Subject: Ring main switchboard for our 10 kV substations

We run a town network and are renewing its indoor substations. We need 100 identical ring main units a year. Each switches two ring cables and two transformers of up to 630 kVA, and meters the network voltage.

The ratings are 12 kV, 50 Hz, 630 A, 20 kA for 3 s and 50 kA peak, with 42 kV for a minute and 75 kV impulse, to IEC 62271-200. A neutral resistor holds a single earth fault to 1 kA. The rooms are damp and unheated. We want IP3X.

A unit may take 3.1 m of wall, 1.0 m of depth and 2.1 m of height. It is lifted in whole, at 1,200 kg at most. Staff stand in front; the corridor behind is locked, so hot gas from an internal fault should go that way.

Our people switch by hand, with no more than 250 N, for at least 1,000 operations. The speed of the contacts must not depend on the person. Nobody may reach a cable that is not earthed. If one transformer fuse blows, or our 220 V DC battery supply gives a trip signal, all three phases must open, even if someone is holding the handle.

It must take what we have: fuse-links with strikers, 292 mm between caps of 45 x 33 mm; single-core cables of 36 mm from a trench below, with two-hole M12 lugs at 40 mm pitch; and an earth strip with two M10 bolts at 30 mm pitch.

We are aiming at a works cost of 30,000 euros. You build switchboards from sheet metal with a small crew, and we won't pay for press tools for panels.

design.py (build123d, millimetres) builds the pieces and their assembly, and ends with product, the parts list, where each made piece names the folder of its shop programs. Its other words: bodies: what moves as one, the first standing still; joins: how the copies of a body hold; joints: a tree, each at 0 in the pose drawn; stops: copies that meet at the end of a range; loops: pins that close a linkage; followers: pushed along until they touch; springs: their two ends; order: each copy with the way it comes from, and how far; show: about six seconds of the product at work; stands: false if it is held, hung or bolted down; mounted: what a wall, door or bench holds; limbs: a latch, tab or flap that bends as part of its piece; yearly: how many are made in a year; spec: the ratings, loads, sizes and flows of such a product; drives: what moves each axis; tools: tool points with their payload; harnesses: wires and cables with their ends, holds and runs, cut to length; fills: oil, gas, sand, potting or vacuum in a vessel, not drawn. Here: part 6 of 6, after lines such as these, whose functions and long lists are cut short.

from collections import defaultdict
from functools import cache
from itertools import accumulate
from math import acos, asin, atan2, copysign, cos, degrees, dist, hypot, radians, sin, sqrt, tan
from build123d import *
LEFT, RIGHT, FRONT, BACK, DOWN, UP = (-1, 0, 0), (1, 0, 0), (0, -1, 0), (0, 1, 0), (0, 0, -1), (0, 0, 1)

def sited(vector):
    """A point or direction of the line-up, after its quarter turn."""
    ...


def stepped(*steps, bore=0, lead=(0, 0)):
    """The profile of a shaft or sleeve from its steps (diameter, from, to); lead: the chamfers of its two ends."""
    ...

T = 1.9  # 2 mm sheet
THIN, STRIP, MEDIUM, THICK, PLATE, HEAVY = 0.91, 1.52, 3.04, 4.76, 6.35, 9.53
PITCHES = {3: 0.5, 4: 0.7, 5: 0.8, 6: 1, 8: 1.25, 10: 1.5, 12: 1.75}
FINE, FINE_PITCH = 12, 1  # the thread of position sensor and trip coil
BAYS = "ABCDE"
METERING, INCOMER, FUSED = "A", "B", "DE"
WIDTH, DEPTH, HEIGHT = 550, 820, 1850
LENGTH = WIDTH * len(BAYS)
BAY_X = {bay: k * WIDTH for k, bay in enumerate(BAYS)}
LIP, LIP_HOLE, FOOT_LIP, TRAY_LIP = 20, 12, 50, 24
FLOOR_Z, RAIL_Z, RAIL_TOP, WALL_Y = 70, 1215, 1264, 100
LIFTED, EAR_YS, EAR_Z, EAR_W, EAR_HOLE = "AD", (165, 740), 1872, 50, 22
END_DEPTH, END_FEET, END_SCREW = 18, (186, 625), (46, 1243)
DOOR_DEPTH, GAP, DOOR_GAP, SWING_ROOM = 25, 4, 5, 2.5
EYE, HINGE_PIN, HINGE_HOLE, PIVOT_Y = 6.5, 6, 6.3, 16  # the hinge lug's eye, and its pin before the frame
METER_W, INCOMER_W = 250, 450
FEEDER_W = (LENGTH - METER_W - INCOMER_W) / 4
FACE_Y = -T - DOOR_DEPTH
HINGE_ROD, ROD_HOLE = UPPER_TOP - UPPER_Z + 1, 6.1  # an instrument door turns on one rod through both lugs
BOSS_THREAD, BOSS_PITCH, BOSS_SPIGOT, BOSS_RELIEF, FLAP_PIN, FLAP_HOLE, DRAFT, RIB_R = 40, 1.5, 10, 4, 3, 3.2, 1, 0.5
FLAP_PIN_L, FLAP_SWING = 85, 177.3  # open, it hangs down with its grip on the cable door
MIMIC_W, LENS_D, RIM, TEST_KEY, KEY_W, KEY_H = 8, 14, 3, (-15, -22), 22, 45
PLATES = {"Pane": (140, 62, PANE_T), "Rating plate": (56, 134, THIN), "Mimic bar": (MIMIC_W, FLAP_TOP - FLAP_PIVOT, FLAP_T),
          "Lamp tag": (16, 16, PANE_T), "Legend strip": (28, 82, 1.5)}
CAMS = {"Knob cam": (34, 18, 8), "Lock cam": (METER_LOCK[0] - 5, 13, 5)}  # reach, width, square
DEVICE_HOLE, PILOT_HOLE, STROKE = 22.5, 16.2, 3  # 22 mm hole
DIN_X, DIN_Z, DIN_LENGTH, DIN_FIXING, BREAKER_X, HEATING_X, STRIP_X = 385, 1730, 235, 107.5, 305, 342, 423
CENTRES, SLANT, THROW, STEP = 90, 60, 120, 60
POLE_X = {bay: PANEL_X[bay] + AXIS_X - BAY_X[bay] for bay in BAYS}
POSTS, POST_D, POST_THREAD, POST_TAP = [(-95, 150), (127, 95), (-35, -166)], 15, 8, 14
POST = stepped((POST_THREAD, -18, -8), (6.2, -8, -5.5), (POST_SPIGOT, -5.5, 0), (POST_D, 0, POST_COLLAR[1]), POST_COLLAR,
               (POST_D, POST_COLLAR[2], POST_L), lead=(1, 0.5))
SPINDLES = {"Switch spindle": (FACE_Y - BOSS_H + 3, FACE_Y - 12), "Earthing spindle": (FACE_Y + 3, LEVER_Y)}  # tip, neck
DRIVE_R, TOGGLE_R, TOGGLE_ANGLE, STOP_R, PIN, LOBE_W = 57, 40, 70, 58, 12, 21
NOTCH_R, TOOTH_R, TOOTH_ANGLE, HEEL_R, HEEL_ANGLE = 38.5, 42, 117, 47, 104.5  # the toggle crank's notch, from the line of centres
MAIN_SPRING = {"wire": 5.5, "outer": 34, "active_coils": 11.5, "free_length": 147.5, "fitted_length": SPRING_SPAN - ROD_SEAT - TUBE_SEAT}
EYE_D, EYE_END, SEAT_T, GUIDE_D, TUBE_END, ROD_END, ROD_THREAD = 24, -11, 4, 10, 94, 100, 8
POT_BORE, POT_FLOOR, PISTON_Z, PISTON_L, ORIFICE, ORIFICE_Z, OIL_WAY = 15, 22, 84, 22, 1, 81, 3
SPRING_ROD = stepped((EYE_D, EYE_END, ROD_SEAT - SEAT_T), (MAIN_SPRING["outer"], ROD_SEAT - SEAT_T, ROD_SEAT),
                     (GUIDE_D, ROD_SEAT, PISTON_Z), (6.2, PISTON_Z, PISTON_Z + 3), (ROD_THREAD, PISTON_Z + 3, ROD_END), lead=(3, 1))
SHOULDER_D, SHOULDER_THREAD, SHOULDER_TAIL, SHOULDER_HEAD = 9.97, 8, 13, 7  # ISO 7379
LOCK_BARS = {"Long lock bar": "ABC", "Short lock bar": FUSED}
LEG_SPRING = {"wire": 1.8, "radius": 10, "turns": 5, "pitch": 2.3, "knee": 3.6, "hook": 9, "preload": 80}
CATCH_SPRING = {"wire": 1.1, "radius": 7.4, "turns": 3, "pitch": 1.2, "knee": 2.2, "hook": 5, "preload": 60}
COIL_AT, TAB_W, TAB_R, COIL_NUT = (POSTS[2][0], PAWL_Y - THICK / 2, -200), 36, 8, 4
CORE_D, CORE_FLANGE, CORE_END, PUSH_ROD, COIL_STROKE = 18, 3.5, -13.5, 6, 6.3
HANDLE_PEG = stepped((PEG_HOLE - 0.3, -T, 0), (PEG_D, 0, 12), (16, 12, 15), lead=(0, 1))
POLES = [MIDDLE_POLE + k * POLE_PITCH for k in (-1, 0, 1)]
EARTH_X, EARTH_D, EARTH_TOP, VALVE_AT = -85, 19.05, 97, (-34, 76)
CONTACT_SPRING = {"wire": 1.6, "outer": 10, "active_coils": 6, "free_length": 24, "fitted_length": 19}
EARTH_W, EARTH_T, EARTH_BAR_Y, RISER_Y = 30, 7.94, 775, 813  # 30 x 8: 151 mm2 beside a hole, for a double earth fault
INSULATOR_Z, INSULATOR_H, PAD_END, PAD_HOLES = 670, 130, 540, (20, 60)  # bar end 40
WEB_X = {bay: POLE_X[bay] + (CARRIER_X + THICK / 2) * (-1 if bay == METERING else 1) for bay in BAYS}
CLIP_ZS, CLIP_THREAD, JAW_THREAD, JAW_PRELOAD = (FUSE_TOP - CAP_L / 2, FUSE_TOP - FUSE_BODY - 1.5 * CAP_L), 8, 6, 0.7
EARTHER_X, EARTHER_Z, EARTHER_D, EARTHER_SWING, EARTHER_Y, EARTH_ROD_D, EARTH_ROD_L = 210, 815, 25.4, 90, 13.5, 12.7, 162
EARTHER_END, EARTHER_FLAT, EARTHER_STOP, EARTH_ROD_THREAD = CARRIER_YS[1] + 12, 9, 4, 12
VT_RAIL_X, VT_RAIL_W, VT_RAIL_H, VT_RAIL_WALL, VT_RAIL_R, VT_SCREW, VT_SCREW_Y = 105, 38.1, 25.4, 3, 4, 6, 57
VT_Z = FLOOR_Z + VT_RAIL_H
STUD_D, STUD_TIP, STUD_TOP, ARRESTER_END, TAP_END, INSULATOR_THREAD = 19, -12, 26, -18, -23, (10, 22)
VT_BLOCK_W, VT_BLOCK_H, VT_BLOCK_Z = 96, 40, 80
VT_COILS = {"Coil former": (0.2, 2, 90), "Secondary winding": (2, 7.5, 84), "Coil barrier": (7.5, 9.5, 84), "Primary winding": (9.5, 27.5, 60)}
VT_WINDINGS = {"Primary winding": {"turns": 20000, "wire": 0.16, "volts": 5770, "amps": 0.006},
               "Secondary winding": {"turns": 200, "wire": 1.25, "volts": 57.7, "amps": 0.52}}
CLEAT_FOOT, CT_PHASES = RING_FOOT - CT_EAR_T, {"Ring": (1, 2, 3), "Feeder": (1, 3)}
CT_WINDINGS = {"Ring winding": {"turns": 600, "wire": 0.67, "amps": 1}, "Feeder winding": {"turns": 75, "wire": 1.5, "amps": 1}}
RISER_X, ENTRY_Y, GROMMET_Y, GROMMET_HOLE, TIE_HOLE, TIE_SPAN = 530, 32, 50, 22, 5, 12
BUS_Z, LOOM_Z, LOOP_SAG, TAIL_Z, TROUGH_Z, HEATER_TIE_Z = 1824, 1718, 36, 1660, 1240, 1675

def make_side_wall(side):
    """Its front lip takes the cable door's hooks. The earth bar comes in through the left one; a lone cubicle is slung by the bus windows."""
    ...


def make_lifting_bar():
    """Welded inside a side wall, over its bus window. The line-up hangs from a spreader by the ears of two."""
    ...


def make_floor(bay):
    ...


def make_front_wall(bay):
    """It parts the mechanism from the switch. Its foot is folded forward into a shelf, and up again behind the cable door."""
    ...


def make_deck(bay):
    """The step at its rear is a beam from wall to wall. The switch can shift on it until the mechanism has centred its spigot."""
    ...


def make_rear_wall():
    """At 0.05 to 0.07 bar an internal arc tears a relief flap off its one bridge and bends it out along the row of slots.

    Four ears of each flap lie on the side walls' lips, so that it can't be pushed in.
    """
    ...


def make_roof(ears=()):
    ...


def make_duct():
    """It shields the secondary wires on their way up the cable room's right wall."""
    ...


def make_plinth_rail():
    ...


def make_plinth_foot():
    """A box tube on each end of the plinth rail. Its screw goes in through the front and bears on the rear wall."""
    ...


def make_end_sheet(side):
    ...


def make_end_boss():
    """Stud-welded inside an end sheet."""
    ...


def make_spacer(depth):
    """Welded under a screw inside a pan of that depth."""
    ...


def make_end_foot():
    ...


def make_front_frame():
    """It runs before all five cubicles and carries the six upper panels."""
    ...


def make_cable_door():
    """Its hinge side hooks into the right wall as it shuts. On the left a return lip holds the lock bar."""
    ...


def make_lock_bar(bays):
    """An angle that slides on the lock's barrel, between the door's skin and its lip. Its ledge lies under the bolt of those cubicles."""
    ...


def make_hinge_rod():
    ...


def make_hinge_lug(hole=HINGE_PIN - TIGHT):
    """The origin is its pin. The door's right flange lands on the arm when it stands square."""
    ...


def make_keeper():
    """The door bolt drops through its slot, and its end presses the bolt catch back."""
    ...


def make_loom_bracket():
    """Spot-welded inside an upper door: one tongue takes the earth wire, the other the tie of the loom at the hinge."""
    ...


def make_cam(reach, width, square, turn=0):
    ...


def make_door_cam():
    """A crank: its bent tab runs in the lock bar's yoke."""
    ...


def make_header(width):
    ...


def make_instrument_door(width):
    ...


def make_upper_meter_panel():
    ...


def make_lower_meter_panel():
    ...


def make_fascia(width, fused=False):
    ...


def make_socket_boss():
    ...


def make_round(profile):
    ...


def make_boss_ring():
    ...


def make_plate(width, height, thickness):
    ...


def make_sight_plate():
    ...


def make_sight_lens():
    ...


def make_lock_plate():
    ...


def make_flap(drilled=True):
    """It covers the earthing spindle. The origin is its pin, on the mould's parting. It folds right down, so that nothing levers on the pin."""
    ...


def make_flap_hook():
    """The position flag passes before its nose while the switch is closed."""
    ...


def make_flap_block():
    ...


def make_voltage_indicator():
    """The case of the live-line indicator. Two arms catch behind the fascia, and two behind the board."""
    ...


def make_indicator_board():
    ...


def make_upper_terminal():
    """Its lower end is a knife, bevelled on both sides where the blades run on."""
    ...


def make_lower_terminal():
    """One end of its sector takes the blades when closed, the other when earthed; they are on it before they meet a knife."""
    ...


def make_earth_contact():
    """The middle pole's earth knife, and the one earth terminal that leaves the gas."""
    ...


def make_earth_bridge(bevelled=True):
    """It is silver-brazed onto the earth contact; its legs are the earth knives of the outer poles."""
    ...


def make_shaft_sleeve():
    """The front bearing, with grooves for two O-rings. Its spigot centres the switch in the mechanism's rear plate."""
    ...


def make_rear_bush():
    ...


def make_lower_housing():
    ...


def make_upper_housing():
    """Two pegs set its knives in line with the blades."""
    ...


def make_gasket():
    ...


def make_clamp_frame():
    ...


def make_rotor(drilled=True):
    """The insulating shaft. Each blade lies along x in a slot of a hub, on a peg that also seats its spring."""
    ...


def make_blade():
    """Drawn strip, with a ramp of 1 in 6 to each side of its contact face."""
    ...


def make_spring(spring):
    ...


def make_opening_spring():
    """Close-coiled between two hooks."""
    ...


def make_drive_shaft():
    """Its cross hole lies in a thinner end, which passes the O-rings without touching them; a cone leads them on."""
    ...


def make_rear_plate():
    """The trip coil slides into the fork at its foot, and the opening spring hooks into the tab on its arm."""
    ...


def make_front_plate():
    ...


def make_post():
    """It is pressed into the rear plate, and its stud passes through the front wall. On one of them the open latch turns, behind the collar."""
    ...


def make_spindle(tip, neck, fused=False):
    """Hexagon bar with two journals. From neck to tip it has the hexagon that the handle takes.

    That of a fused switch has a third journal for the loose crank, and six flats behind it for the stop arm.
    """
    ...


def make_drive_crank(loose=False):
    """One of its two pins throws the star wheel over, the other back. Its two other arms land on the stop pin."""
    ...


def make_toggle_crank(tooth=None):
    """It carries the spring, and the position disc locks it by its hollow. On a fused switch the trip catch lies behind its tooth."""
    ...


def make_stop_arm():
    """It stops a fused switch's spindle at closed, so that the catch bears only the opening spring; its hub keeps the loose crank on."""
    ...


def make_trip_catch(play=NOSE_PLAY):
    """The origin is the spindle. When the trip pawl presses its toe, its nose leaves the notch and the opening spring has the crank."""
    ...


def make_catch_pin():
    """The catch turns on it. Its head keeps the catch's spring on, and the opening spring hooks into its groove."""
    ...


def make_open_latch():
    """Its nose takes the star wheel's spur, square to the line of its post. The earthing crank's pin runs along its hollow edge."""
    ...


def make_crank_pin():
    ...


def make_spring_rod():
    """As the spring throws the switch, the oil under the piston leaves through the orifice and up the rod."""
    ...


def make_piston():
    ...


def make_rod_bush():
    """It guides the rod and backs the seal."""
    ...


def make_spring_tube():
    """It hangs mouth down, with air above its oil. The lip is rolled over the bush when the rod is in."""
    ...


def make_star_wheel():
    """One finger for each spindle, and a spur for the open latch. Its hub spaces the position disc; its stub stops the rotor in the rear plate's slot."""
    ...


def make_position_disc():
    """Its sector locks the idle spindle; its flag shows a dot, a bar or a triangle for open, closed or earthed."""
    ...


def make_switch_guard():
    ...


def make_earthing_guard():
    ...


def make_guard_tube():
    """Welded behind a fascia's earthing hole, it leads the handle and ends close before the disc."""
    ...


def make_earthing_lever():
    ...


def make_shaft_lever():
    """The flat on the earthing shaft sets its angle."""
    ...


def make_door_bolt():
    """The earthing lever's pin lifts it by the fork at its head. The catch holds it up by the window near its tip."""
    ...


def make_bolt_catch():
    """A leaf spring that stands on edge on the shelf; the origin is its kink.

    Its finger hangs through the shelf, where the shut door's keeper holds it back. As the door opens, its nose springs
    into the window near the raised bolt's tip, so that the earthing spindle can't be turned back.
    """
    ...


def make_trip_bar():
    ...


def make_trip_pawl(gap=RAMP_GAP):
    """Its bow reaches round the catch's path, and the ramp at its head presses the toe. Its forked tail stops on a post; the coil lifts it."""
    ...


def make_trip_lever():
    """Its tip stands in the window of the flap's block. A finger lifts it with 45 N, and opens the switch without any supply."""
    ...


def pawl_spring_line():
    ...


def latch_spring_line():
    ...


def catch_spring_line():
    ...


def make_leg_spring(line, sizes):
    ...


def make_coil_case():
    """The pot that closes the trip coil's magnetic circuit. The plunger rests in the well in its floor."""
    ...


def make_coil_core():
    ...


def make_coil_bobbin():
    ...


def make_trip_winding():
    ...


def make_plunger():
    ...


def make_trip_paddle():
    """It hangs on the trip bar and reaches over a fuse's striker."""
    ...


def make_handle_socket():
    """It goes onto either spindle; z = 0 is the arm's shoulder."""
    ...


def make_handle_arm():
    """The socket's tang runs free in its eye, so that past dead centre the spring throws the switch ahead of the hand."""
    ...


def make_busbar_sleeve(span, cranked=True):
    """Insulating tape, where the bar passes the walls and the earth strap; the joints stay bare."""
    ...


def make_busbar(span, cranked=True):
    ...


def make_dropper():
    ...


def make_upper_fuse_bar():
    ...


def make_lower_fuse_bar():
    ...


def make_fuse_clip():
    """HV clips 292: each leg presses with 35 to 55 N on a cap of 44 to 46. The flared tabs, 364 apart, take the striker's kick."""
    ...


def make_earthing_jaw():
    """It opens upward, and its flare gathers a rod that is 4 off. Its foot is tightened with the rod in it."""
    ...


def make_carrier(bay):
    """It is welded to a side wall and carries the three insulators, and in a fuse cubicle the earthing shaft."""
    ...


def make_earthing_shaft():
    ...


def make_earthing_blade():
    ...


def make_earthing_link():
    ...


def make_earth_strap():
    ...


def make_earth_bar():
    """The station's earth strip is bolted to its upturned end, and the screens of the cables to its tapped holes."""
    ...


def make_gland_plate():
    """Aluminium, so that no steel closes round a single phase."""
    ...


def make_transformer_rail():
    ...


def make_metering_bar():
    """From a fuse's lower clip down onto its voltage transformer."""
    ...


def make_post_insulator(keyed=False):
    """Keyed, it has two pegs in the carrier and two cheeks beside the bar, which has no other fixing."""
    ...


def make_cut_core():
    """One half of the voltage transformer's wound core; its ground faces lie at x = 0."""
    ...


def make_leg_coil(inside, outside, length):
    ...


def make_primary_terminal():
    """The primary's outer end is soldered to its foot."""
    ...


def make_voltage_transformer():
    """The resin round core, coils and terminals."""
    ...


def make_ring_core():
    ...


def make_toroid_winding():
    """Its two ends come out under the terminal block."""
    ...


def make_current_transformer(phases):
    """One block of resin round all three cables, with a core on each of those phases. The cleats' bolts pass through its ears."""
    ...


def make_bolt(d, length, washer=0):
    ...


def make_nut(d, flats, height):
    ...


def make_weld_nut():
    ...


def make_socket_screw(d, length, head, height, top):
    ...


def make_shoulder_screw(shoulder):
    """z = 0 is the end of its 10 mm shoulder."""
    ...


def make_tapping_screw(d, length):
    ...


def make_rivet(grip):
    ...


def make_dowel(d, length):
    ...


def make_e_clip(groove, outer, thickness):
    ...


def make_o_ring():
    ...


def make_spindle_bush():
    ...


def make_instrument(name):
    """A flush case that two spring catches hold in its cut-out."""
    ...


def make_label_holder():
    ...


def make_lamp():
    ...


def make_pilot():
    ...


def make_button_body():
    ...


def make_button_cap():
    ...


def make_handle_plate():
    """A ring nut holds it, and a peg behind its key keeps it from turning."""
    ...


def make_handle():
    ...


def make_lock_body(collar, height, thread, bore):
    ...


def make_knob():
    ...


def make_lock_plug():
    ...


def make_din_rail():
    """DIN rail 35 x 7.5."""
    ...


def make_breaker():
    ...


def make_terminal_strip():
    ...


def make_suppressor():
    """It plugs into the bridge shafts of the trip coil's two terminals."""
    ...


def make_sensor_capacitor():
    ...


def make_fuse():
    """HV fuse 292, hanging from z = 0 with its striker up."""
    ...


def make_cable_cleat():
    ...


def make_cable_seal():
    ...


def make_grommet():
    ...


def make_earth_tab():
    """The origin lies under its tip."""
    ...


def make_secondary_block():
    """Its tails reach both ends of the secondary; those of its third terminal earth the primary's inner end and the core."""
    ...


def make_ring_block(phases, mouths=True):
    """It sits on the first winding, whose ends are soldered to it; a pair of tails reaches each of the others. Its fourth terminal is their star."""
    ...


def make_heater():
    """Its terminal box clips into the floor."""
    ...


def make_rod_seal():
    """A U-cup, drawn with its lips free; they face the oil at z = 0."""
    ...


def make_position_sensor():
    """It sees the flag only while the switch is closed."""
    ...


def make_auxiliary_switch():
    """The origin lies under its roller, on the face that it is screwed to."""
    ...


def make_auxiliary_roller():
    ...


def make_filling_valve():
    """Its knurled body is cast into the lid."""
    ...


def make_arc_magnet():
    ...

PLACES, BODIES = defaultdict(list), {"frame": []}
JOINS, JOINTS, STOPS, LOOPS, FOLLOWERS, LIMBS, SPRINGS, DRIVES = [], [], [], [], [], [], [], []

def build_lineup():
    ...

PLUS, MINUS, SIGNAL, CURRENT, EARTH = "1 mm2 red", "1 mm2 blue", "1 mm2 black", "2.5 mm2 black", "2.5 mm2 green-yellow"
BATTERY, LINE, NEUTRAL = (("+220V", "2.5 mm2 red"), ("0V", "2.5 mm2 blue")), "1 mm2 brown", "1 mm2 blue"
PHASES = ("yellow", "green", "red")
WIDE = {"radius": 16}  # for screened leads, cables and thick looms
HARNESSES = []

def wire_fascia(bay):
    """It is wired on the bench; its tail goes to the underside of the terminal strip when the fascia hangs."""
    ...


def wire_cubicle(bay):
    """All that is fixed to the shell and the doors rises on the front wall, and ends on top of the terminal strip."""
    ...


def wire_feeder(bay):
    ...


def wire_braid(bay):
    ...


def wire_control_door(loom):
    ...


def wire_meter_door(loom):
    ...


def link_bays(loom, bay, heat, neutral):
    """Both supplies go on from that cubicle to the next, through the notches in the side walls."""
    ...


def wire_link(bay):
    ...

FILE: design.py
def wire_supplies(loom):
    """They come up the metering cubicle's duct. The link to the incomer also brings back its current."""
    trench = WIDTH - FOOT_LIP - 15
    loom.loose_end("station", "open", (trench, ENTRY_Y, -20), UP, fitted_in_place=True)  # pulled in on site
    loom.run("station", (trench, ENTRY_Y, 15), *((RISER_X, ENTRY_Y, FLOOR_Z + z) for z in (-22, 20)), "duct 1", cover="conduit 10", **WIDE)
    link_bays(loom, METERING, "strip.5", "heating.2")
    loom.run("bus right", "top", square=True, **WIDE)
    for key, x in (("strip", STRIP_X + 21), ("spare", STRIP_X - 30)):
        loom.run("bus right", (x, 88, BUS_Z), key, **WIDE)
    for pin, (net, size) in enumerate(BATTERY, 1):
        loom.wire(net, size, 1, f"station.{pin}", f"breaker.{pin}")
    loom.wire(f"METER {METERING}", CURRENT, 1, "next strip.11", "spare.11", "ammeter.1")
    loom.wire(f"METER {INCOMER}", CURRENT, 1, "ammeter.2", "spare.12", "next strip.12")
    loom.wire(f"L+ {METERING}", PLUS, 0.01, "strip.1", "next strip.9")
    loom.wire("FAULT", SIGNAL, 0.01, "next strip.10", "spare.10", "fault.3")


def wire_heating(loom):
    """The controller switches all five heaters; the other cubicles take their supply from the links."""
    for row, (key, tie) in enumerate((("heating", "bus out"), ("mains", "heater tie"))):
        loom.terminals(key, "Heating breaker", (HEATING_X, 0, DIN_Z), row)
        loom.run(tie, key, square=True)
    loom.wire("230V L", "1.5 mm2 brown", 1.1, "station.3", "mains.1")
    loom.wire("230V N", "1.5 mm2 blue", 1.1, "station.4", "mains.2")
    loom.wire("L", LINE, 1.1, "heating.1", "humidity.1")
    loom.wire("HEAT", LINE, 1.1, "heater.1", "humidity.3", "strip.5")
    loom.wire("N", NEUTRAL, 1.1, "heater.2", "humidity.2", "heating.2")


def wire_metering():
    loom, x = wire_cubicle(METERING), POLE_X[METERING]
    loom.terminals("spare", "Terminal strip", (STRIP_X, 0, DIN_Z), 1)
    for k, y in enumerate(POLES, 1):
        loom.terminals(f"vt {k}", "Secondary block", (x, y, VT_Z))
        loom.run(f"vt {k}", (x - 100, y - 80, VT_Z + VT_BLOCK_Z), (x - 140, y - 100, FLOOR_Z + 8), f"floor {k}")
        loom.wire(f"U{k}", f"1.5 mm2 {PHASES[k - 1]}", 0.5, f"vt {k}.1", f"strip.{5 + k}")
    loom.wire("UN", "1.5 mm2 blue", 0.5, "vt 3.2", "vt 2.2", "vt 1.2", "strip.9")
    loom.earth_ring(METERING, (-0.8, 0.6, 0), "star")
    loom.run("star", (x + EARTH_X - 60, EARTH_BAR_Y + 20, FLOOR_Z + 12), "floor 3")
    loom.wire("PE", EARTH, 0, "star.1", "vt 3.3", "vt 2.3", "vt 1.3", "strip.12")
    wire_control_door(loom)
    wire_meter_door(loom)
    wire_supplies(loom)
    wire_heating(loom)


def wire_lineup():
    wire_metering()
    for bay in BAYS:
        if bay != METERING:
            wire_feeder(bay)
        if bay in BAYS[1:-1]:
            wire_link(bay)
        if bay in FUSED:
            wire_braid(bay)
        wire_fascia(bay)


ORDER = build_lineup().steps
wire_lineup()


def copies(name, piece):
    return [at * piece for at in PLACES[name]]


if __name__ == "__main__":
    assembly = Compound(children=[
        *copies("Left wall", make_side_wall(-1)),  # Left wall
        *copies("Right wall", make_side_wall(1)),  # Right wall
        *copies("Floor A", make_floor("A")),  # Floor A
        *copies("Floor B", make_floor("B")),  # Floor B
        *copies("Floor C", make_floor("C")),  # Floor C
        *copies("Floor D", make_floor("D")),  # Floor D
        *copies("Floor E", make_floor("E")),  # Floor E
        *copies("Rear wall", make_rear_wall()),  # Rear wall
        *copies("Roof", make_roof()),  # Roof
        *copies("Notched roof", make_roof(EAR_YS)),  # Notched roof
        *copies("Lifting bar", make_lifting_bar()),  # Lifting bar
        *copies("Plinth rail", make_plinth_rail()),  # Plinth rail
        *copies("Plinth foot", make_plinth_foot()),  # Plinth foot
        *copies("Front frame", make_front_frame()),  # Front frame
        *copies("Left end sheet", make_end_sheet(-1)),  # Left end sheet
        *copies("Right end sheet", make_end_sheet(1)),  # Right end sheet
        *copies("End boss", make_end_boss()),  # End boss
        *copies("End spacer", make_spacer(END_DEPTH)),  # End spacer
        *copies("End foot", make_end_foot()),  # End foot
        *copies("Cable door", make_cable_door()),  # Cable door
        *copies("Upper meter panel", make_upper_meter_panel()),  # Upper meter panel
        *copies("Lower meter panel", make_lower_meter_panel()),  # Lower meter panel
        *copies("Control door", make_instrument_door(INCOMER_W)),  # Control door
        *copies("Instrument door", make_instrument_door(FEEDER_W)),  # Instrument door
        *copies("Loom bracket", make_loom_bracket()),  # Loom bracket
        *copies("Lock plate", make_lock_plate()),  # Lock plate
        *copies("Narrow fascia", make_fascia(INCOMER_W)),  # Narrow fascia
        *copies("Fascia", make_fascia(FEEDER_W)),  # Fascia
        *copies("Slotted fascia", make_fascia(FEEDER_W, True)),  # Slotted fascia
        *copies("Fascia spacer", make_spacer(DOOR_DEPTH)),  # Fascia spacer
        *copies("Guard tube", make_guard_tube()),  # Guard tube
        *copies("Meter header", make_header(METER_W)),  # Meter header
        *copies("Narrow header", make_header(INCOMER_W)),  # Narrow header
        *copies("Header", make_header(FEEDER_W)),  # Header
        *copies("Front wall A", make_front_wall("A")),  # Front wall A
        *copies("Front wall B", make_front_wall("B")),  # Front wall B
        *copies("Front wall C", make_front_wall("C")),  # Front wall C
        *copies("Front wall D", make_front_wall("D")),  # Front wall D
        *copies("Front wall E", make_front_wall("E")),  # Front wall E
        *copies("Deck A", make_deck("A")),  # Deck A
        *copies("Deck B", make_deck("B")),  # Deck B
        *copies("Deck C", make_deck("C")),  # Deck C
        *copies("Deck D", make_deck("D")),  # Deck D
        *copies("Deck E", make_deck("E")),  # Deck E
        *copies("Duct", make_duct()),  # Duct
        *copies("Hinge lug", make_hinge_lug()),  # Hinge lug
        *copies("Rod lug", make_hinge_lug(ROD_HOLE)),  # Rod lug
        *copies("Hinge rod", make_hinge_rod()),  # Hinge rod
        *copies("Keeper", make_keeper()),  # Keeper
        *copies("Transformer rail", make_transformer_rail()),  # Transformer rail
        *copies("Carrier A", make_carrier("A")),  # Carrier A
        *copies("Carrier B", make_carrier("B")),  # Carrier B
        *copies("Carrier C", make_carrier("C")),  # Carrier C
        *copies("Carrier D", make_carrier("D")),  # Carrier D
        *copies("Carrier E", make_carrier("E")),  # Carrier E
        *copies("Door cam", make_door_cam()),  # Door cam
        *copies("Long lock bar", make_lock_bar(LOCK_BARS["Long lock bar"])),  # Long lock bar
        *copies("Short lock bar", make_lock_bar(LOCK_BARS["Short lock bar"])),  # Short lock bar
        *copies("Knob cam", make_cam(*CAMS["Knob cam"])),  # Knob cam
        *copies("Lock cam", make_cam(*CAMS["Lock cam"])),  # Lock cam
        *copies("Gland plate", make_gland_plate()),  # Gland plate
        *copies("Socket boss", make_socket_boss()),  # Socket boss
        *copies("Boss ring", make_boss_ring()),  # Boss ring
        *copies("Flap", make_flap()),  # Flap
        *copies("Flap hook", make_flap_hook()),  # Flap hook
        *copies("Flap block", make_flap_block()),  # Flap block
        *copies("Sight plate", make_sight_plate()),  # Sight plate
        *copies("Sight lens", make_sight_lens()),  # Sight lens
        *copies("Rating plate", make_plate(*PLATES["Rating plate"])),  # Rating plate
        *copies("Mimic bar", make_plate(*PLATES["Mimic bar"])),  # Mimic bar
        *copies("Lamp tag", make_plate(*PLATES["Lamp tag"])),  # Lamp tag
        *copies("Legend strip", make_plate(*PLATES["Legend strip"])),  # Legend strip
        *copies("Voltage indicator", make_voltage_indicator()),  # Voltage indicator
        *copies("Indicator board", make_indicator_board()),  # Indicator board
        *copies("Clamp frame", make_clamp_frame()),  # Clamp frame
        *copies("Door bolt", make_door_bolt()),  # Door bolt
        *copies("Bolt catch", make_bolt_catch()),  # Bolt catch
        *copies("Earthing lever", make_earthing_lever()),  # Earthing lever
        *copies("Switch guard", make_switch_guard()),  # Switch guard
        *copies("Earthing guard", make_earthing_guard()),  # Earthing guard
        *copies("Earthing link", make_earthing_link()),  # Earthing link
        *copies("Earthing shaft", make_earthing_shaft()),  # Earthing shaft
        *copies("Shaft lever", make_shaft_lever()),  # Shaft lever
        *copies("Earthing blade", make_earthing_blade()),  # Earthing blade
        *copies("Earthing jaw", make_earthing_jaw()),  # Earthing jaw
        *copies("Rear plate", make_rear_plate()),  # Rear plate
        *copies("Front plate", make_front_plate()),  # Front plate
        *copies("Position disc", make_position_disc()),  # Position disc
        *copies("Switch spindle", make_spindle(*SPINDLES["Switch spindle"])),  # Switch spindle
        *copies("Earthing spindle", make_spindle(*SPINDLES["Earthing spindle"])),  # Earthing spindle
        *copies("Drive crank", make_drive_crank()),  # Drive crank
        *copies("Fused spindle", make_spindle(*SPINDLES["Switch spindle"], True)),  # Fused spindle
        *copies("Loose crank", make_drive_crank(True)),  # Loose crank
        *copies("Notched crank", make_toggle_crank(TOOTH_ANGLE)),  # Notched crank
        *copies("Stop arm", make_stop_arm()),  # Stop arm
        *copies("Trip catch", make_trip_catch()),  # Trip catch
        *copies("Catch pin", make_catch_pin()),  # Catch pin
        *copies("Catch spring", make_leg_spring(catch_spring_line(), CATCH_SPRING)),  # Catch spring
        *copies("Opening spring", make_opening_spring()),  # Opening spring
        *copies("Open latch", make_open_latch()),  # Open latch
        *copies("Latch spring", make_leg_spring(latch_spring_line(), LEG_SPRING)),  # Latch spring
        *copies("Toggle crank", make_toggle_crank()),  # Toggle crank
        *copies("Crank pin", make_crank_pin()),  # Crank pin
        *copies("Star wheel", make_star_wheel()),  # Star wheel
        *copies("Trip bar", make_trip_bar()),  # Trip bar
        *copies("Trip pawl", make_trip_pawl()),  # Trip pawl
        *copies("Trip lever", make_trip_lever()),  # Trip lever
        *copies("Trip paddle", make_trip_paddle()),  # Trip paddle
        *copies("Pawl spring", make_leg_spring(pawl_spring_line(), LEG_SPRING)),  # Pawl spring
        *copies("Coil case", make_coil_case()),  # Coil case
        *copies("Coil core", make_coil_core()),  # Coil core
        *copies("Coil bobbin", make_coil_bobbin()),  # Coil bobbin
        *copies("Trip winding", make_trip_winding()),  # Trip winding

        *copies("Plunger", make_plunger()),  # Plunger
        *copies("Handle socket", make_handle_socket()),  # Handle socket
        *copies("Handle arm", make_handle_arm()),  # Handle arm
        *copies("Spring rod", make_spring_rod()),  # Spring rod
        *copies("Piston", make_piston()),  # Piston
        *copies("Rod bush", make_rod_bush()),  # Rod bush
        *copies("Spring tube", make_spring_tube()),  # Spring tube
        *copies("Post", make_post()),  # Post
        *copies("Drive shaft", make_drive_shaft()),  # Drive shaft
        *copies("Toggle spring", make_spring(MAIN_SPRING)),  # Toggle spring
        *copies("Contact spring", make_spring(CONTACT_SPRING)),  # Contact spring
        *copies("Lower housing", make_lower_housing()),  # Lower housing
        *copies("Upper housing", make_upper_housing()),  # Upper housing
        *copies("Rotor", make_rotor()),  # Rotor
        *copies("Upper terminal", make_upper_terminal()),  # Upper terminal
        *copies("Lower terminal", make_lower_terminal()),  # Lower terminal
        *copies("Earth contact", make_earth_contact()),  # Earth contact
        *copies("Earth bridge", make_earth_bridge()),  # Earth bridge
        *copies("Blade", make_blade()),  # Blade
        *copies("Upper fuse bar", make_upper_fuse_bar()),  # Upper fuse bar
        *copies("Lower fuse bar", make_lower_fuse_bar()),  # Lower fuse bar
        *copies("Dropper", make_dropper()),  # Dropper
        *copies("Short busbar", make_busbar(INCOMER_W)),  # Short busbar
        *copies("Busbar", make_busbar(FEEDER_W)),  # Busbar
        *copies("End busbar", make_busbar(FEEDER_W, False)),  # End busbar
        *copies("Short busbar sleeve", make_busbar_sleeve(INCOMER_W)),  # Short busbar sleeve
        *copies("Busbar sleeve", make_busbar_sleeve(FEEDER_W)),  # Busbar sleeve
        *copies("End busbar sleeve", make_busbar_sleeve(FEEDER_W, False)),  # End busbar sleeve
        *copies("Earth bar", make_earth_bar()),  # Earth bar
        *copies("Earth strap", make_earth_strap()),  # Earth strap
        *copies("Metering bar", make_metering_bar()),  # Metering bar
        *copies("Fuse clip", make_fuse_clip()),  # Fuse clip
        *copies("Post insulator", make_post_insulator()),  # Post insulator
        *copies("Keyed insulator", make_post_insulator(True)),  # Keyed insulator
        *copies("Voltage transformer", make_voltage_transformer()),  # Voltage transformer
        *copies("Cut core", make_cut_core()),  # Cut core
        *copies("Coil former", make_leg_coil(*VT_COILS["Coil former"])),  # Coil former
        *copies("Secondary winding", make_leg_coil(*VT_COILS["Secondary winding"])),  # Secondary winding
        *copies("Coil barrier", make_leg_coil(*VT_COILS["Coil barrier"])),  # Coil barrier
        *copies("Primary winding", make_leg_coil(*VT_COILS["Primary winding"])),  # Primary winding
        *copies("Primary terminal", make_primary_terminal()),  # Primary terminal
        *copies("Ring transformer", make_current_transformer(CT_PHASES["Ring"])),  # Ring transformer
        *copies("Feeder transformer", make_current_transformer(CT_PHASES["Feeder"])),  # Feeder transformer
        *copies("Ring core", make_ring_core()),  # Ring core
        *copies("Ring winding", make_toroid_winding()),  # Ring winding
        *copies("Feeder winding", make_toroid_winding()),  # Feeder winding
        *copies("Shaft sleeve", make_shaft_sleeve()),  # Shaft sleeve
        *copies("Rear bush", make_rear_bush()),  # Rear bush
        *copies("Gasket", make_gasket()),  # Gasket
        *copies("Pane", make_plate(*PLATES["Pane"])),  # Pane
        *copies("Shell rivet", make_rivet(2 * T)),  # Shell rivet
        *copies("Thin rivet", make_rivet(T + 1)),  # Thin rivet
        *copies("Sheet screw", make_tapping_screw(4.8, 13)),  # Sheet screw
        *copies("Long sheet screw", make_tapping_screw(4.8, 25)),  # Long sheet screw
        *copies("Fascia screw", make_tapping_screw(4.8, 32)),  # Fascia screw
        *copies("Block screw", make_tapping_screw(2.9, 9.5)),  # Block screw
        *copies("Roof screw", make_tapping_screw(6.3, 19)),  # Roof screw
        *copies("Foot bolt", make_bolt(VT_SCREW, 20, 1.5)),  # Foot bolt
        *copies("Bolt", make_bolt(8, 16)),  # Bolt
        *copies("Mount bolt", make_bolt(8, 8, 2)),  # Mount bolt
        *copies("Flange bolt", make_bolt(8, 40, 2)),  # Flange bolt
        *copies("Nut", make_nut(8, 13, 6.8)),  # Nut
        *copies("Lock nut", make_nut(10, 16, 5)),  # Lock nut
        *copies("Stud nut", make_nut(FINE, 18, 6)),  # Stud nut
        *copies("Cleat bolt", make_bolt(8, 25)),  # Cleat bolt
        *copies("Handle peg", make_round(HANDLE_PEG)),  # Handle peg
        *copies("Short bar bolt", make_bolt(10, 25, 2.5)),  # Short bar bolt
        *copies("Busbar bolt", make_bolt(10, 40, 2.5)),  # Busbar bolt
        *copies("Earth nut", make_weld_nut()),  # Earth nut
        *copies("Clip screw", make_socket_screw(8, 10, 14, 4.4, 6.4)),  # Clip screw
        *copies("Button screw", make_socket_screw(6, 10, 10.5, 3.3, 4.8)),  # Button screw
        *copies("Lock screw", make_socket_screw(3, 8, 5.7, 1.65, 2.6)),  # Lock screw
        *copies("Hinge pin", make_dowel(HINGE_PIN, 8)),  # Hinge pin
        *copies("Door pin", make_dowel(HINGE_PIN, 14)),  # Door pin
        *copies("Cross pin", make_dowel(8, 50)),  # Cross pin
        *copies("Drive pin", make_dowel(PIN, 16)),  # Drive pin
        *copies("Stop pin", make_dowel(PIN, 75)),  # Stop pin
        *copies("Shaft pin", make_dowel(EARTHER_STOP, 40)),  # Shaft pin
        *copies("Flap pin", make_dowel(FLAP_PIN, FLAP_PIN_L)),  # Flap pin
        *copies("Coil nut", make_nut(FINE, 17, COIL_NUT)),  # Coil nut
        *copies("Switch screw", make_socket_screw(4, 22, 7, 4, 6.4)),  # Switch screw
        *copies("Auxiliary switch", make_auxiliary_switch()),  # Auxiliary switch
        *copies("Auxiliary roller", make_auxiliary_roller()),  # Auxiliary roller
        *copies("Flap magnet", make_round(stepped((10, 0, 3)))),  # Flap magnet
        *copies("Shaft clip", make_e_clip(12, 23, 1.3)),  # Shaft clip
        *copies("Pin clip", make_e_clip(9, 18.5, 1.1)),  # Pin clip
        *copies("Shaft seal", make_o_ring()),  # Shaft seal
        *copies("Rod seal", make_rod_seal()),  # Rod seal
        *copies("Long shoulder screw", make_shoulder_screw(12)),  # Long shoulder screw
        *copies("Short shoulder screw", make_shoulder_screw(6)),  # Short shoulder screw
        *copies("Spindle bush", make_spindle_bush()),  # Spindle bush
        *copies("Ring nut", make_nut(22, 27, 6)),  # Ring nut
        *copies("Boss nut", make_nut(BOSS_THREAD, 50, 7)),  # Boss nut
        *copies("Handle plate", make_handle_plate()),  # Handle plate
        *copies("Handle", make_handle()),  # Handle
        *copies("Knob collar", make_lock_body(32, 14, 22, 12.2)),  # Knob collar
        *copies("Knob", make_knob()),  # Knob
        *copies("Lock body", make_lock_body(13, 2, 10, 7.4)),  # Lock body
        *copies("Lock plug", make_lock_plug()),  # Lock plug
        *copies("White lamp", make_lamp()),  # White lamp
        *copies("Red lamp", make_lamp()),  # Red lamp
        *copies("Yellow lamp", make_lamp()),  # Yellow lamp
        *copies("Green pilot", make_pilot()),  # Green pilot
        *copies("Red pilot", make_pilot()),  # Red pilot
        *copies("Button body", make_button_body()),  # Button body
        *copies("Black button", make_button_cap()),  # Black button
        *copies("Grey button", make_button_cap()),  # Grey button
        *copies("Green button", make_button_cap()),  # Green button
        *copies("Orange button", make_button_cap()),  # Orange button
        *copies("Blue button", make_button_cap()),  # Blue button
        *copies("Ammeter", make_instrument("Ammeter")),  # Ammeter
        *copies("Voltmeter", make_instrument("Voltmeter")),  # Voltmeter
        *copies("Heater controller", make_instrument("Heater controller")),  # Heater controller
        *copies("Fault indicator", make_instrument("Fault indicator")),  # Fault indicator
        *copies("Counter", make_instrument("Counter")),  # Counter
        *copies("Relay case", make_instrument("Relay case")),  # Relay case
        *copies("Test switch case", make_instrument("Test switch case")),  # Test switch case
        *copies("Test key", make_plate(KEY_W, KEY_H, 12)),  # Test key
        *copies("Label holder", make_label_holder()),  # Label holder
        *copies("DIN rail", make_din_rail()),  # DIN rail
        *copies("Control breaker", make_breaker()),  # Control breaker
        *copies("Heating breaker", make_breaker()),  # Heating breaker
        *copies("Terminal strip", make_terminal_strip()),  # Terminal strip
        *copies("Heater", make_heater()),  # Heater
        *copies("Sensor capacitor", make_sensor_capacitor()),  # Sensor capacitor
        *copies("Secondary block", make_secondary_block()),  # Secondary block
        *copies("Metering fuse", make_fuse()),  # Metering fuse
        *copies("Transformer fuse", make_fuse()),  # Transformer fuse
        *copies("Ring block", make_ring_block(CT_PHASES["Ring"])),  # Ring block
        *copies("Feeder block", make_ring_block(CT_PHASES["Feeder"])),  # Feeder block
        *copies("Suppressor", make_suppressor()),  # Suppressor
        *copies("Cable cleat", make_cable_cleat()),  # Cable cleat
        *copies("Cable seal", make_cable_seal()),  # Cable seal
        *copies("Grommet", make_grommet()),  # Grommet
        *copies("Earth tab", make_earth_tab()),  # Earth tab
        *copies("Position sensor", make_position_sensor()),  # Position sensor
        *copies("Filling valve", make_filling_valve()),  # Filling valve
        *copies("Arc magnet", make_arc_magnet()),  # Arc magnet
        *copies("Desiccant", make_plate(50, 60, 16)),  # Desiccant
    ])


def thread(male, d, pitch, start, end):
    return {"male": male, "d": d, "pitch": pitch, "from": start, "to": end}


def bought(name, finish, material, grams, *threads):
    return {"bought": name, "finish": finish, "material": material, "grams": grams, **({"threads": threads} if threads else {})}


def bar_bolt(d, length, pitch, grams):
    return bought(f"hexagon bolt M{d} x {length}, 8.8, with captive conical washer", "zinc steel", "steel", grams,
                  thread(True, d, pitch, (0, 0, 0), (0, 0, -length)))


def cam_thread(d, pitch, seat):
    return thread(False, d, pitch, (0, 0, 0.1 - seat - MEDIUM), (0, 0, 12 - seat - MEDIUM))


def lamp(colour, tint, d, *threads):
    return bought(f"LED signal lamp {d} mm, {colour}, 220 V 1 W", f"{tint} plastic", "PC", d, *threads)


GREY, WHITE, BLUE, RED = "#c9c9cd paint", "#e2e1e1 paint", "#3a5369 paint", "#e63e2e paint"
BLACK, RESIN = "#1b1f27 plastic", "#76222a plastic"
HANDLE_LOCK, KNOB_LATCH, CAM_LOCK = "quarter-turn cabinet handle lock 30 x 116", "quarter-turn knob latch 22 mm", "miniature cam lock 10 mm"
PUSH_BUTTON, RELAY = "push button switch 22 mm, 220 V 3 A", "feeder protection relay 86 x 144, 220 V 5 W"
TEST_SWITCH = "trip and test push switch 64 x 108, 220 V 5 A"
AUXILIARY = "auxiliary switch with roller plunger and cable, two make contacts with blow-out magnets, 220 V DC 4 A"
PANEL_THREAD = thread(True, 22, 1.5, (0, 0, 0), (0, 0, -14))
SHOULDER_SCREW = thread(True, SHOULDER_THREAD, PITCHES[SHOULDER_THREAD], (0, 0, 0), (0, 0, -SHOULDER_TAIL))

# Material, finish and the pieces made of it
MADE = [
    ("steel DC01", GREY, ["Left wall", "Right wall", "Floor A", "Floor B", "Floor C", "Floor D", "Floor E", "Front wall A", "Front wall B",
        "Front wall C", "Front wall D", "Front wall E", "Rear wall", "Roof", "Plinth rail", "Front frame", "Left end sheet", "Right end sheet",
        "Notched roof", "Duct"]),
    ("steel DC01", WHITE, ["Cable door", "Upper meter panel", "Control door", "Instrument door", "Loom bracket"]),
    ("steel DC01", BLUE, ["Lower meter panel", "Lock plate", "Narrow fascia", "Fascia", "Slotted fascia"]),
    ("steel DC01", RED, ["Meter header", "Narrow header", "Header"]),
    ("galvanised steel DX51D", "zinc steel", ["Deck A", "Deck B", "Deck C", "Deck D", "Deck E"]),
    ("mild steel S235", GREY, ["Hinge lug", "Rod lug", "Keeper", "End boss", "End spacer", "End foot", "Plinth foot", "Transformer rail",
        "Carrier A", "Carrier B", "Carrier C", "Carrier D", "Carrier E", "Lifting bar"]),
    ("mild steel S235", BLUE, ["Fascia spacer", "Guard tube"]),
    ("mild steel S235", "zinc steel", ["Door cam", "Knob cam", "Lock cam", "Clamp frame", "Flap hook", "Earthing link", "Earthing shaft",
        "Earthing lever", "Shaft lever", "Trip lever", "Switch guard", "Earthing guard", *LOCK_BARS]),
    ("structural steel S355", "zinc steel", ["Door bolt"]),
    ("mild steel S235", "black paint", ["Rear plate", "Front plate"]),
    ("wear steel 450 HB", "yellow paint", ["Position disc"]),
    ("structural steel S355", "blackened steel", ["Switch spindle", "Earthing spindle", "Drive crank", "Toggle crank", "Crank pin",
        "Fused spindle", "Notched crank", "Stop arm"]),
    ("wear steel 450 HB", "blackened steel", ["Open latch", "Loose crank"]),
    ("steel C45", "zinc steel", ["Spring rod", "Spring tube", "Handle socket"]),
    ("steel C45", "blackened steel", ["Star wheel", "Trip pawl", "Trip catch", "Catch pin"]),
    ("structural steel S355", RED, ["Handle arm"]),
    ("free-cutting steel 11SMnPb30", "zinc steel", ["Post", "Coil case", "Coil core", "Plunger"]),
    ("copper winding", "copper", ["Trip winding", *VT_WINDINGS, *CT_WINDINGS]),
    ("insulation winding", "#c9a25a plastic", ["Coil former", "Coil barrier", "Short busbar sleeve", "Busbar sleeve", "End busbar sleeve"]),
    ("grain-oriented electrical steel", "steel", ["Cut core", "Ring core"]),
    ("brass C360", "brass", ["Primary terminal"]),
    ("PA6 V0", "white plastic", ["Coil bobbin"]),
    ("stainless steel 304", "stainless steel", ["Drive shaft", "Hinge rod"]),
    ("spring steel 54SiCr6", "blackened steel", ["Toggle spring", "Opening spring"]),
    ("spring steel", "blackened steel", ["Contact spring", "Pawl spring", "Latch spring", "Catch spring"]),
    ("stainless spring steel 301", "stainless steel", ["Bolt catch"]),
    ("cast epoxy", RESIN, ["Lower housing", "Upper housing", "Rotor", "Post insulator", "Keyed insulator", "Voltage transformer",
        "Ring transformer", "Feeder transformer"]),
    ("copper ETP", "copper", ["Upper terminal", "Lower terminal", "Earth contact", "Earth bridge", "Blade", "Dropper",
        "Upper fuse bar", "Lower fuse bar", "Earthing blade", "Earth strap", "Earth bar", "Metering bar", "Short busbar", "Busbar",
        "End busbar"]),
    ("beryllium copper", "copper", ["Fuse clip", "Earthing jaw"]),
    ("bronze CuSn12", "bronze", ["Shaft sleeve", "Piston", "Rod bush"]),
    ("PTFE", "white plastic", ["Rear bush"]),
    ("rubber EPDM", "black rubber", ["Gasket"]),
    ("pultruded GRP", "#b9c48a plastic", ["Trip bar"]),
    ("GPO-3 laminate", "#a8322a plastic", ["Trip paddle"]),
    ("aluminium 5052-H32", "aluminium", ["Gland plate", "Rating plate"]),
    ("aluminium 6061-T6", "aluminium", ["Boss ring"]),
    ("aluminium 6061-T6", "#151a22 paint", ["Socket boss"]),
    ("PC-ABS V0", "#2b2e36 plastic", ["Flap"]),
    ("PA12", "#566270 plastic", ["Flap block"]),
    ("PA12", "#5d7488 plastic", ["Voltage indicator"]),
    ("FR4", "green plastic", ["Indicator board"]),
    ("PC", "clear", ["Pane"]),
    ("acrylic", "#ecd9a0 clear", ["Sight lens"]),
    ("acrylic", BLACK, ["Sight plate"]),
    ("acrylic", "#e2502f plastic", ["Mimic bar"]),
    ("acrylic", "white plastic", ["Lamp tag", "Legend strip"]),
]
BOUGHT = {
    "Shell rivet": {"bought": "RIVET 5x3.8"},
    "Thin rivet": {"bought": "RIVET 5x2.9"},
    "Sheet screw": {"bought": "TAPPING 4.8x13"},
    "Long sheet screw": {"bought": "TAPPING 4.8x25"},
    "Fascia screw": {"bought": "TAPPING 4.8x32"},
    "Block screw": {"bought": "TAPPING 2.9x9.5"},
    "Roof screw": {"bought": "TAPPING 6.3x19"},
    "Foot bolt": bar_bolt(VT_SCREW, 20, PITCHES[VT_SCREW], 8),
    "Bolt": {"bought": "ISO4017 M8x16"},
    "Mount bolt": bar_bolt(8, 8, 1.25, 12),
    "Flange bolt": bar_bolt(8, 40, 1.25, 25),
    "Nut": {"bought": "ISO4032 M8"},
    "Handle peg": bought("headed weld stud 10 x 12, with pilot", "steel", "steel", 13),
    "Lock nut": {"bought": "ISO4035 M10x0.75"},
    "Stud nut": {"bought": "ISO4035 M12x1"},
    "Cleat bolt": {"bought": "ISO4017 M8x25"},
    "Short bar bolt": bar_bolt(10, 25, 1.5, 33),
    "Busbar bolt": bar_bolt(10, 40, 1.5, 41),
    "Earth nut": bought("hexagon weld nut M10, DIN 929", "steel", "steel", 10, thread(False, 10, 1.5, (0, 0, 8), (0, 0, -1.15))),
    "Clip screw": {"bought": "ISO7380 M8x10"},
    "Button screw": {"bought": "ISO7380 M6x10"},
    "Lock screw": {"bought": "ISO7380 M3x8"},
    "Hinge pin": {"bought": "ISO2338 6x8"},
    "Door pin": {"bought": "ISO2338 6x14"},
    "Cross pin": {"bought": "ISO2338 8x50"},
    "Drive pin": bought("hardened dowel pin 12 x 16, ISO 8734", "steel", "hardened steel", 14),
    "Stop pin": bought("hardened dowel pin 12 x 75, ISO 8734", "steel", "hardened steel", 66),
    "Shaft pin": {"bought": "ISO2338 4x40"},
    "Flap pin": {"bought": "ISO2338 3x85"},
    "Coil nut": bought("thin lock nut M12 x 1, 17 across flats", "nickel", "brass", 4, thread(False, FINE, FINE_PITCH, (0, 0, 0), (0, 0, COIL_NUT))),
    "Switch screw": {"bought": "ISO4762 M4x22"},
    "Auxiliary switch": bought(AUXILIARY, BLACK, "PA6-GF30 V0", 60),
    "Auxiliary roller": bought(AUXILIARY, "steel", "steel", 9),
    "Shaft clip": {"bought": "DIN6799 12"},
    "Pin clip": {"bought": "DIN6799 9"},
    "Shaft seal": {"bought": "ORING 25x3"},
    "Rod seal": bought("hydraulic rod seal 10 x 18 x 6, PU", "blue rubber", "rubber PU", 1),
    "Flap magnet": {"bought": "MAGNET 10x3"},
    "Long shoulder screw": bought("shoulder screw 10 x 12, M8", "blackened steel", "steel", 21, SHOULDER_SCREW),
    "Short shoulder screw": bought("shoulder screw 10 x 6, M8", "blackened steel", "steel", 18, SHOULDER_SCREW),
    "Spindle bush": bought("flanged wrapped bronze bush 20 x 23 x 7.5", "bronze", "bronze", 10),
    "Ring nut": bought("ring nut M22 x 1.5", BLACK, "PA6", 2, thread(False, 22, 1.5, (0, 0, 0), (0, 0, 6))),
    "Boss nut": bought("gland lock nut M40 x 1.5", BLACK, "PA6", 7, thread(False, BOSS_THREAD, BOSS_PITCH, (0, 0, 0), (0, 0, 7))),
    "Handle plate": bought(HANDLE_LOCK, "#1d222b paint", "zinc", 120, PANEL_THREAD),
    "Handle": bought(HANDLE_LOCK, "#262c36 paint", "zinc", 55, cam_thread(6, 1, DOOR_DEPTH + T)),
    "Knob collar": bought(KNOB_LATCH, "chrome", "zinc", 60, PANEL_THREAD),
    "Knob": bought(KNOB_LATCH, BLACK, "zinc", 35, cam_thread(6, 1, -FACE_Y)),
    "Lock body": bought(CAM_LOCK, "chrome", "brass", 8, thread(True, 10, 0.75, (0, 0, 0), (0, 0, -20))),
    "Lock plug": bought(CAM_LOCK, "blackened steel", "brass", 10, cam_thread(3, 0.5, STRIP - FACE_Y)),
    "White lamp": lamp("white", "#b9bec6", 22, PANEL_THREAD),
    "Red lamp": lamp("red", "#d8323a", 22, PANEL_THREAD),
    "Yellow lamp": lamp("yellow", "#f0a818", 22, PANEL_THREAD),
    "Green pilot": lamp("green", "#22a45c", 16),
    "Red pilot": lamp("red", "#e23428", 16),
    "Button body": bought(PUSH_BUTTON, BLACK, "PA6", 30, PANEL_THREAD),
    "Black button": bought(PUSH_BUTTON, "#3a3d42 plastic", "PC", 3),
    "Grey button": bought(PUSH_BUTTON, "#5a6270 plastic", "PC", 3),
    "Green button": bought(PUSH_BUTTON, "#0c7a4c plastic", "PC", 3),
    "Orange button": bought(PUSH_BUTTON, "#e04814 plastic", "PC", 3),
    "Blue button": bought(PUSH_BUTTON, "#1448b0 plastic", "PC", 3),
    "Ammeter": bought("panel ammeter 48 x 48, 44 deep, 1 A", "white plastic", "ABS V0", 90),
    "Voltmeter": bought("upright panel meter 48 x 96, 100 V 5 A", "white plastic", "ABS V0", 200),
    "Heater controller": bought("thermostat and humidistat 48 x 96, 230 V 3 W, contact 5 A", "#243a58 plastic", "ABS V0", 180),
    "Fault indicator": bought("cable fault indicator 30 x 54, 220 V 1 W", "#dccfc0 plastic", "ABS V0", 60),
    "Counter": bought("operations counter 26 x 29, 220 V 1 W", "#c9c9c6 plastic", "ABS V0", 30),
    "Relay case": bought(RELAY, BLACK, "ABS V0", 650),
    "Test switch case": bought(TEST_SWITCH, BLACK, "ABS V0", 220),
    "Test key": bought(TEST_SWITCH, "#f8552a plastic", "ABS V0", 8),
    "Label holder": bought("self-adhesive label holder 24 x 55", "white plastic", "ABS", 7),
    "DIN rail": bought("slotted DIN rail 35 x 7.5, 235 long", "zinc steel", "steel", 78),
    "Control breaker": bought("miniature circuit breaker, two poles, 250 V DC 6 A", "white plastic", "PA6 V0", 220),
    "Heating breaker": bought("miniature circuit breaker, two poles, 230 V 6 A", "white plastic", "PA6 V0", 220),
    "Heater": bought("self-limiting PTC cabinet heater 230 V 50 W, double insulated, with thermal fuse", "aluminium", "aluminium", 260),
    "Terminal strip": bought("rail terminals 2.5 mm2, block of 24 with the last four bridged, 500 V 24 A", "grey plastic", "PA6 V0", 200),
    "Sensor capacitor": bought("ceramic rod capacitor 115 pF 12 kV, with M10 cap, earthed M12 x 1 stud, 90 V gas arrester and coaxial solder tap",
                               "#d9cfb4 paint", "ceramic", 230, thread(True, FINE, FINE_PITCH, (0, 0, STUD_TIP), (0, 0, 0)),
                               thread(False, INSULATOR_THREAD[0], 1.5, (0, 0, INSULATOR_H), (0, 0, INSULATOR_H - INSULATOR_THREAD[1]))),
    "Transformer fuse": bought("HV fuse 292, 12 kV 63 A 40 kA, with striker", "#e9e2d2 paint", "porcelain", 1700),
    "Metering fuse": bought("HV fuse 292, 12 kV 2 A 40 kA", "#e9e2d2 paint", "porcelain", 1600),
    "Secondary block": bought("cast-in terminal block, three poles, with tails and a fuse 250 V 4 A", BLACK, "PBT-GF30 V0", 110),
    "Ring block": bought("cast-in terminal block, four poles, with four tails, 500 V 24 A", BLACK, "PBT-GF30 V0", 50),
    "Feeder block": bought("cast-in terminal block, four poles, with two tails, 500 V 24 A", BLACK, "PBT-GF30 V0", 40),
    "Suppressor": bought("component plug for two rail terminals, with varistor 300 V DC 30 J", "#e07818 plastic", "PA6 V0", 5),
    "Cable cleat": bought("cable cleat for one core of 36", BLACK, "PA6-GF30", 150, thread(False, 8, 1.25, (CLEAT_FOOT, 0, 0), (CLEAT_FOOT - 15, 0, 0))),
    "Cable seal": bought("cone grommet with membrane, hole 50", "black rubber", "rubber EPDM", 14),
    "Grommet": bought("grommet, hole 22, bore 17", "black rubber", "rubber EPDM", 2),
    "Earth tab": bought("weld-on earth tab 6.3 x 0.8, DIN 46244", "nickel", "steel", 3),
    "Position sensor": bought("inductive sensor M12, two wires, 220 V 0.2 A", "nickel", "brass", 25,
                              thread(True, 12, 1, (0, 0, 0), (0, 0, 26))),
    "Filling valve": bought("SF6 filling valve DN6 for casting in, with exchangeable core and cap", "brass", "brass", 85),
    "Arc magnet": bought("ferrite block magnet 30 x 20 x 10, Y30", "#3a3a3c paint", "ferrite", 29),
    "Desiccant": bought("molecular sieve cartridge 50 x 60 x 16", "white plastic", "PA6", 45),
}
PIECES = {name: {"folder": name.lower().replace(" ", "_"), "material": material, "finish": finish}
          for material, finish, names in MADE for name in names}
for wire in ("Pawl spring", "Latch spring", "Catch spring"):
    PIECES[wire]["flexible"] = True
PIECES["Spring tube"]["set"] = True
PIECES["Spring rod"]["threads"] = [thread(True, ROD_THREAD, PITCHES[ROD_THREAD], (0, 0, ROD_END), (0, 0, SPRING_ROD[-4][1]))]
PIECES["Piston"]["threads"] = [thread(False, ROD_THREAD, PITCHES[ROD_THREAD], (0, 0, 0), (0, 0, PISTON_L))]
PIECES["Earthing blade"]["threads"] = [thread(True, EARTH_ROD_THREAD, PITCHES[EARTH_ROD_THREAD], (0, 0, -10), (0, 0, EARTHER_D / 2 - 3))]
PIECES["Earthing shaft"]["threads"] = [thread(False, EARTH_ROD_THREAD, PITCHES[EARTH_ROD_THREAD], (0, y, EARTHER_D / 2), (0, y, -EARTHER_D / 2))
                                       for y in POLES]
PIECES["Post"]["threads"] = [thread(True, POST_THREAD, PITCHES[POST_THREAD], (0, 0, POST[0][1]), (0, 0, POST[3][1]))]
PIECES["Socket boss"]["threads"] = [thread(True, BOSS_THREAD, BOSS_PITCH, (0, 0, -BOSS_SPIGOT), (0, 0, -BOSS_RELIEF))]
for carrier, web in ((bay, WEB_X[bay]) for bay in BAYS if bay not in FUSED):
    PIECES[f"Carrier {carrier}"]["threads"] = [thread(False, FINE, FINE_PITCH, *((web + s * THICK / 2, y, INSULATOR_Z) for s in (-1, 1))) for y in POLES]
PIECES["Coil core"]["threads"] = [thread(True, FINE, FINE_PITCH, (0, 0, PLATE + COIL_NUT), (0, 0, 1.6))]

OPENED = BAYS[::2]


def each(name, value, bays=BAYS):
    return {f"{name} {bay}": value for bay in bays}


product = {
    "name": "10 kV ring main unit, five cubicles",
    "yearly": 100,
    "pieces": PIECES | BOUGHT,
    "bodies": BODIES,
    "joins": JOINS,
    "joints": JOINTS,
    "stops": STOPS,
    "loops": LOOPS,
    "followers": FOLLOWERS,
    "limbs": LIMBS,
    "springs": SPRINGS,
    "drives": DRIVES,
    "harnesses": HARNESSES,
    "order": ORDER,
    "show": [
        {"move": each("switch", THROW) | each("earth", 0), "seconds": 0.9},
        {"move": each("test key", STROKE, FUSED) | each("trip coil", COIL_STROKE, FUSED), "seconds": 0.3},
        {"move": each("release", THROW, FUSED), "seconds": 0.3},
        {"move": each("test key", 0, FUSED) | each("trip coil", 0, FUSED), "seconds": 0.2},
        {"move": each("switch", 0) | each("release", 0, FUSED) | each("earth", 0), "seconds": 0.6},
        {"move": each("flap", FLAP_SWING), "seconds": 0.6},
        {"move": each("earth", THROW) | each("switch", 0), "seconds": 0.8},
        {"move": each("flap", 0), "seconds": 0.6},
        {"move": each("handle", 90, OPENED) | each("knob", 90, OPENED) | {"meter lock": 90}, "seconds": 0.5},
        {"move": each("door", 90, OPENED) | each("instrument door", 90, OPENED) | {"meter door": 90}, "seconds": 1.8},
    ],
    "fills": [{"in": f"{vessel}-{k + 1}", "of": fluid, "litres": litres} for k in range(len(BAYS))  # the gas fills both housings
              for vessel, fluid, litres in (("Lower housing", "SF6 gas", 20), ("Spring tube", "mineral oil", 0.004))],
    "stands": False,
    "mounted": [f"{side} wall-{k + 1}" for side in ("Left", "Right") for k in range(len(BAYS))],
    "spec": {
        "size": [LENGTH + 2 * END_DEPTH, None, None],
        "grams": 1060000,  # an estimate, with gas and without the site's cables
        "volts": 12000, "amps": 630, "hz": 50, "ka": 20, "bil_kv": 75, "watts_lost": 600, "cooling": "AN",
        "ip": "IP3X",  # IP2X at the trip levers' slots
        "mates": [["Dropper-1", "bar end 40"], ["Lower fuse bar-4", "bar end 40"], ["Transformer fuse-1", "HV fuse 292"],
                  ["Fuse clip-7", "HV clips 292", sited((BAY_X["D"] + POLE_X["D"], POLES[0], sum(CLIP_ZS) / 2)), sited(UP)],
                  ["DIN rail-2", "DIN rail"], ["Control breaker-2", "DIN foot"],
                  ["Ammeter-2", "meter 48"], ["Instrument door-1", "cutout 48"], ["Control door-1", "22 mm hole"],
                  ["Button body-1", "22 mm device"], ["Earth bar-1", "bar end 30"]],
        "work": [{"drive": "switch B", "by": "arm", "out": "rotor B", "travel": STEP},
                 {"drive": "earth D", "by": "arm", "out": "lower earth D", "travel": EARTHER_SWING}],
        "loads": [{"in": "Lower housing-1", "bar": 0.4}, {"on": "Busbar-2", "newtons": 1220, "way": sited(BACK)}],  # 50 kA peak on one span
        "swap": {"pull": sited(LEFT), "grip": "Transformer fuse-1", "release": "door D", "live": False, "tools": False},
    },
}
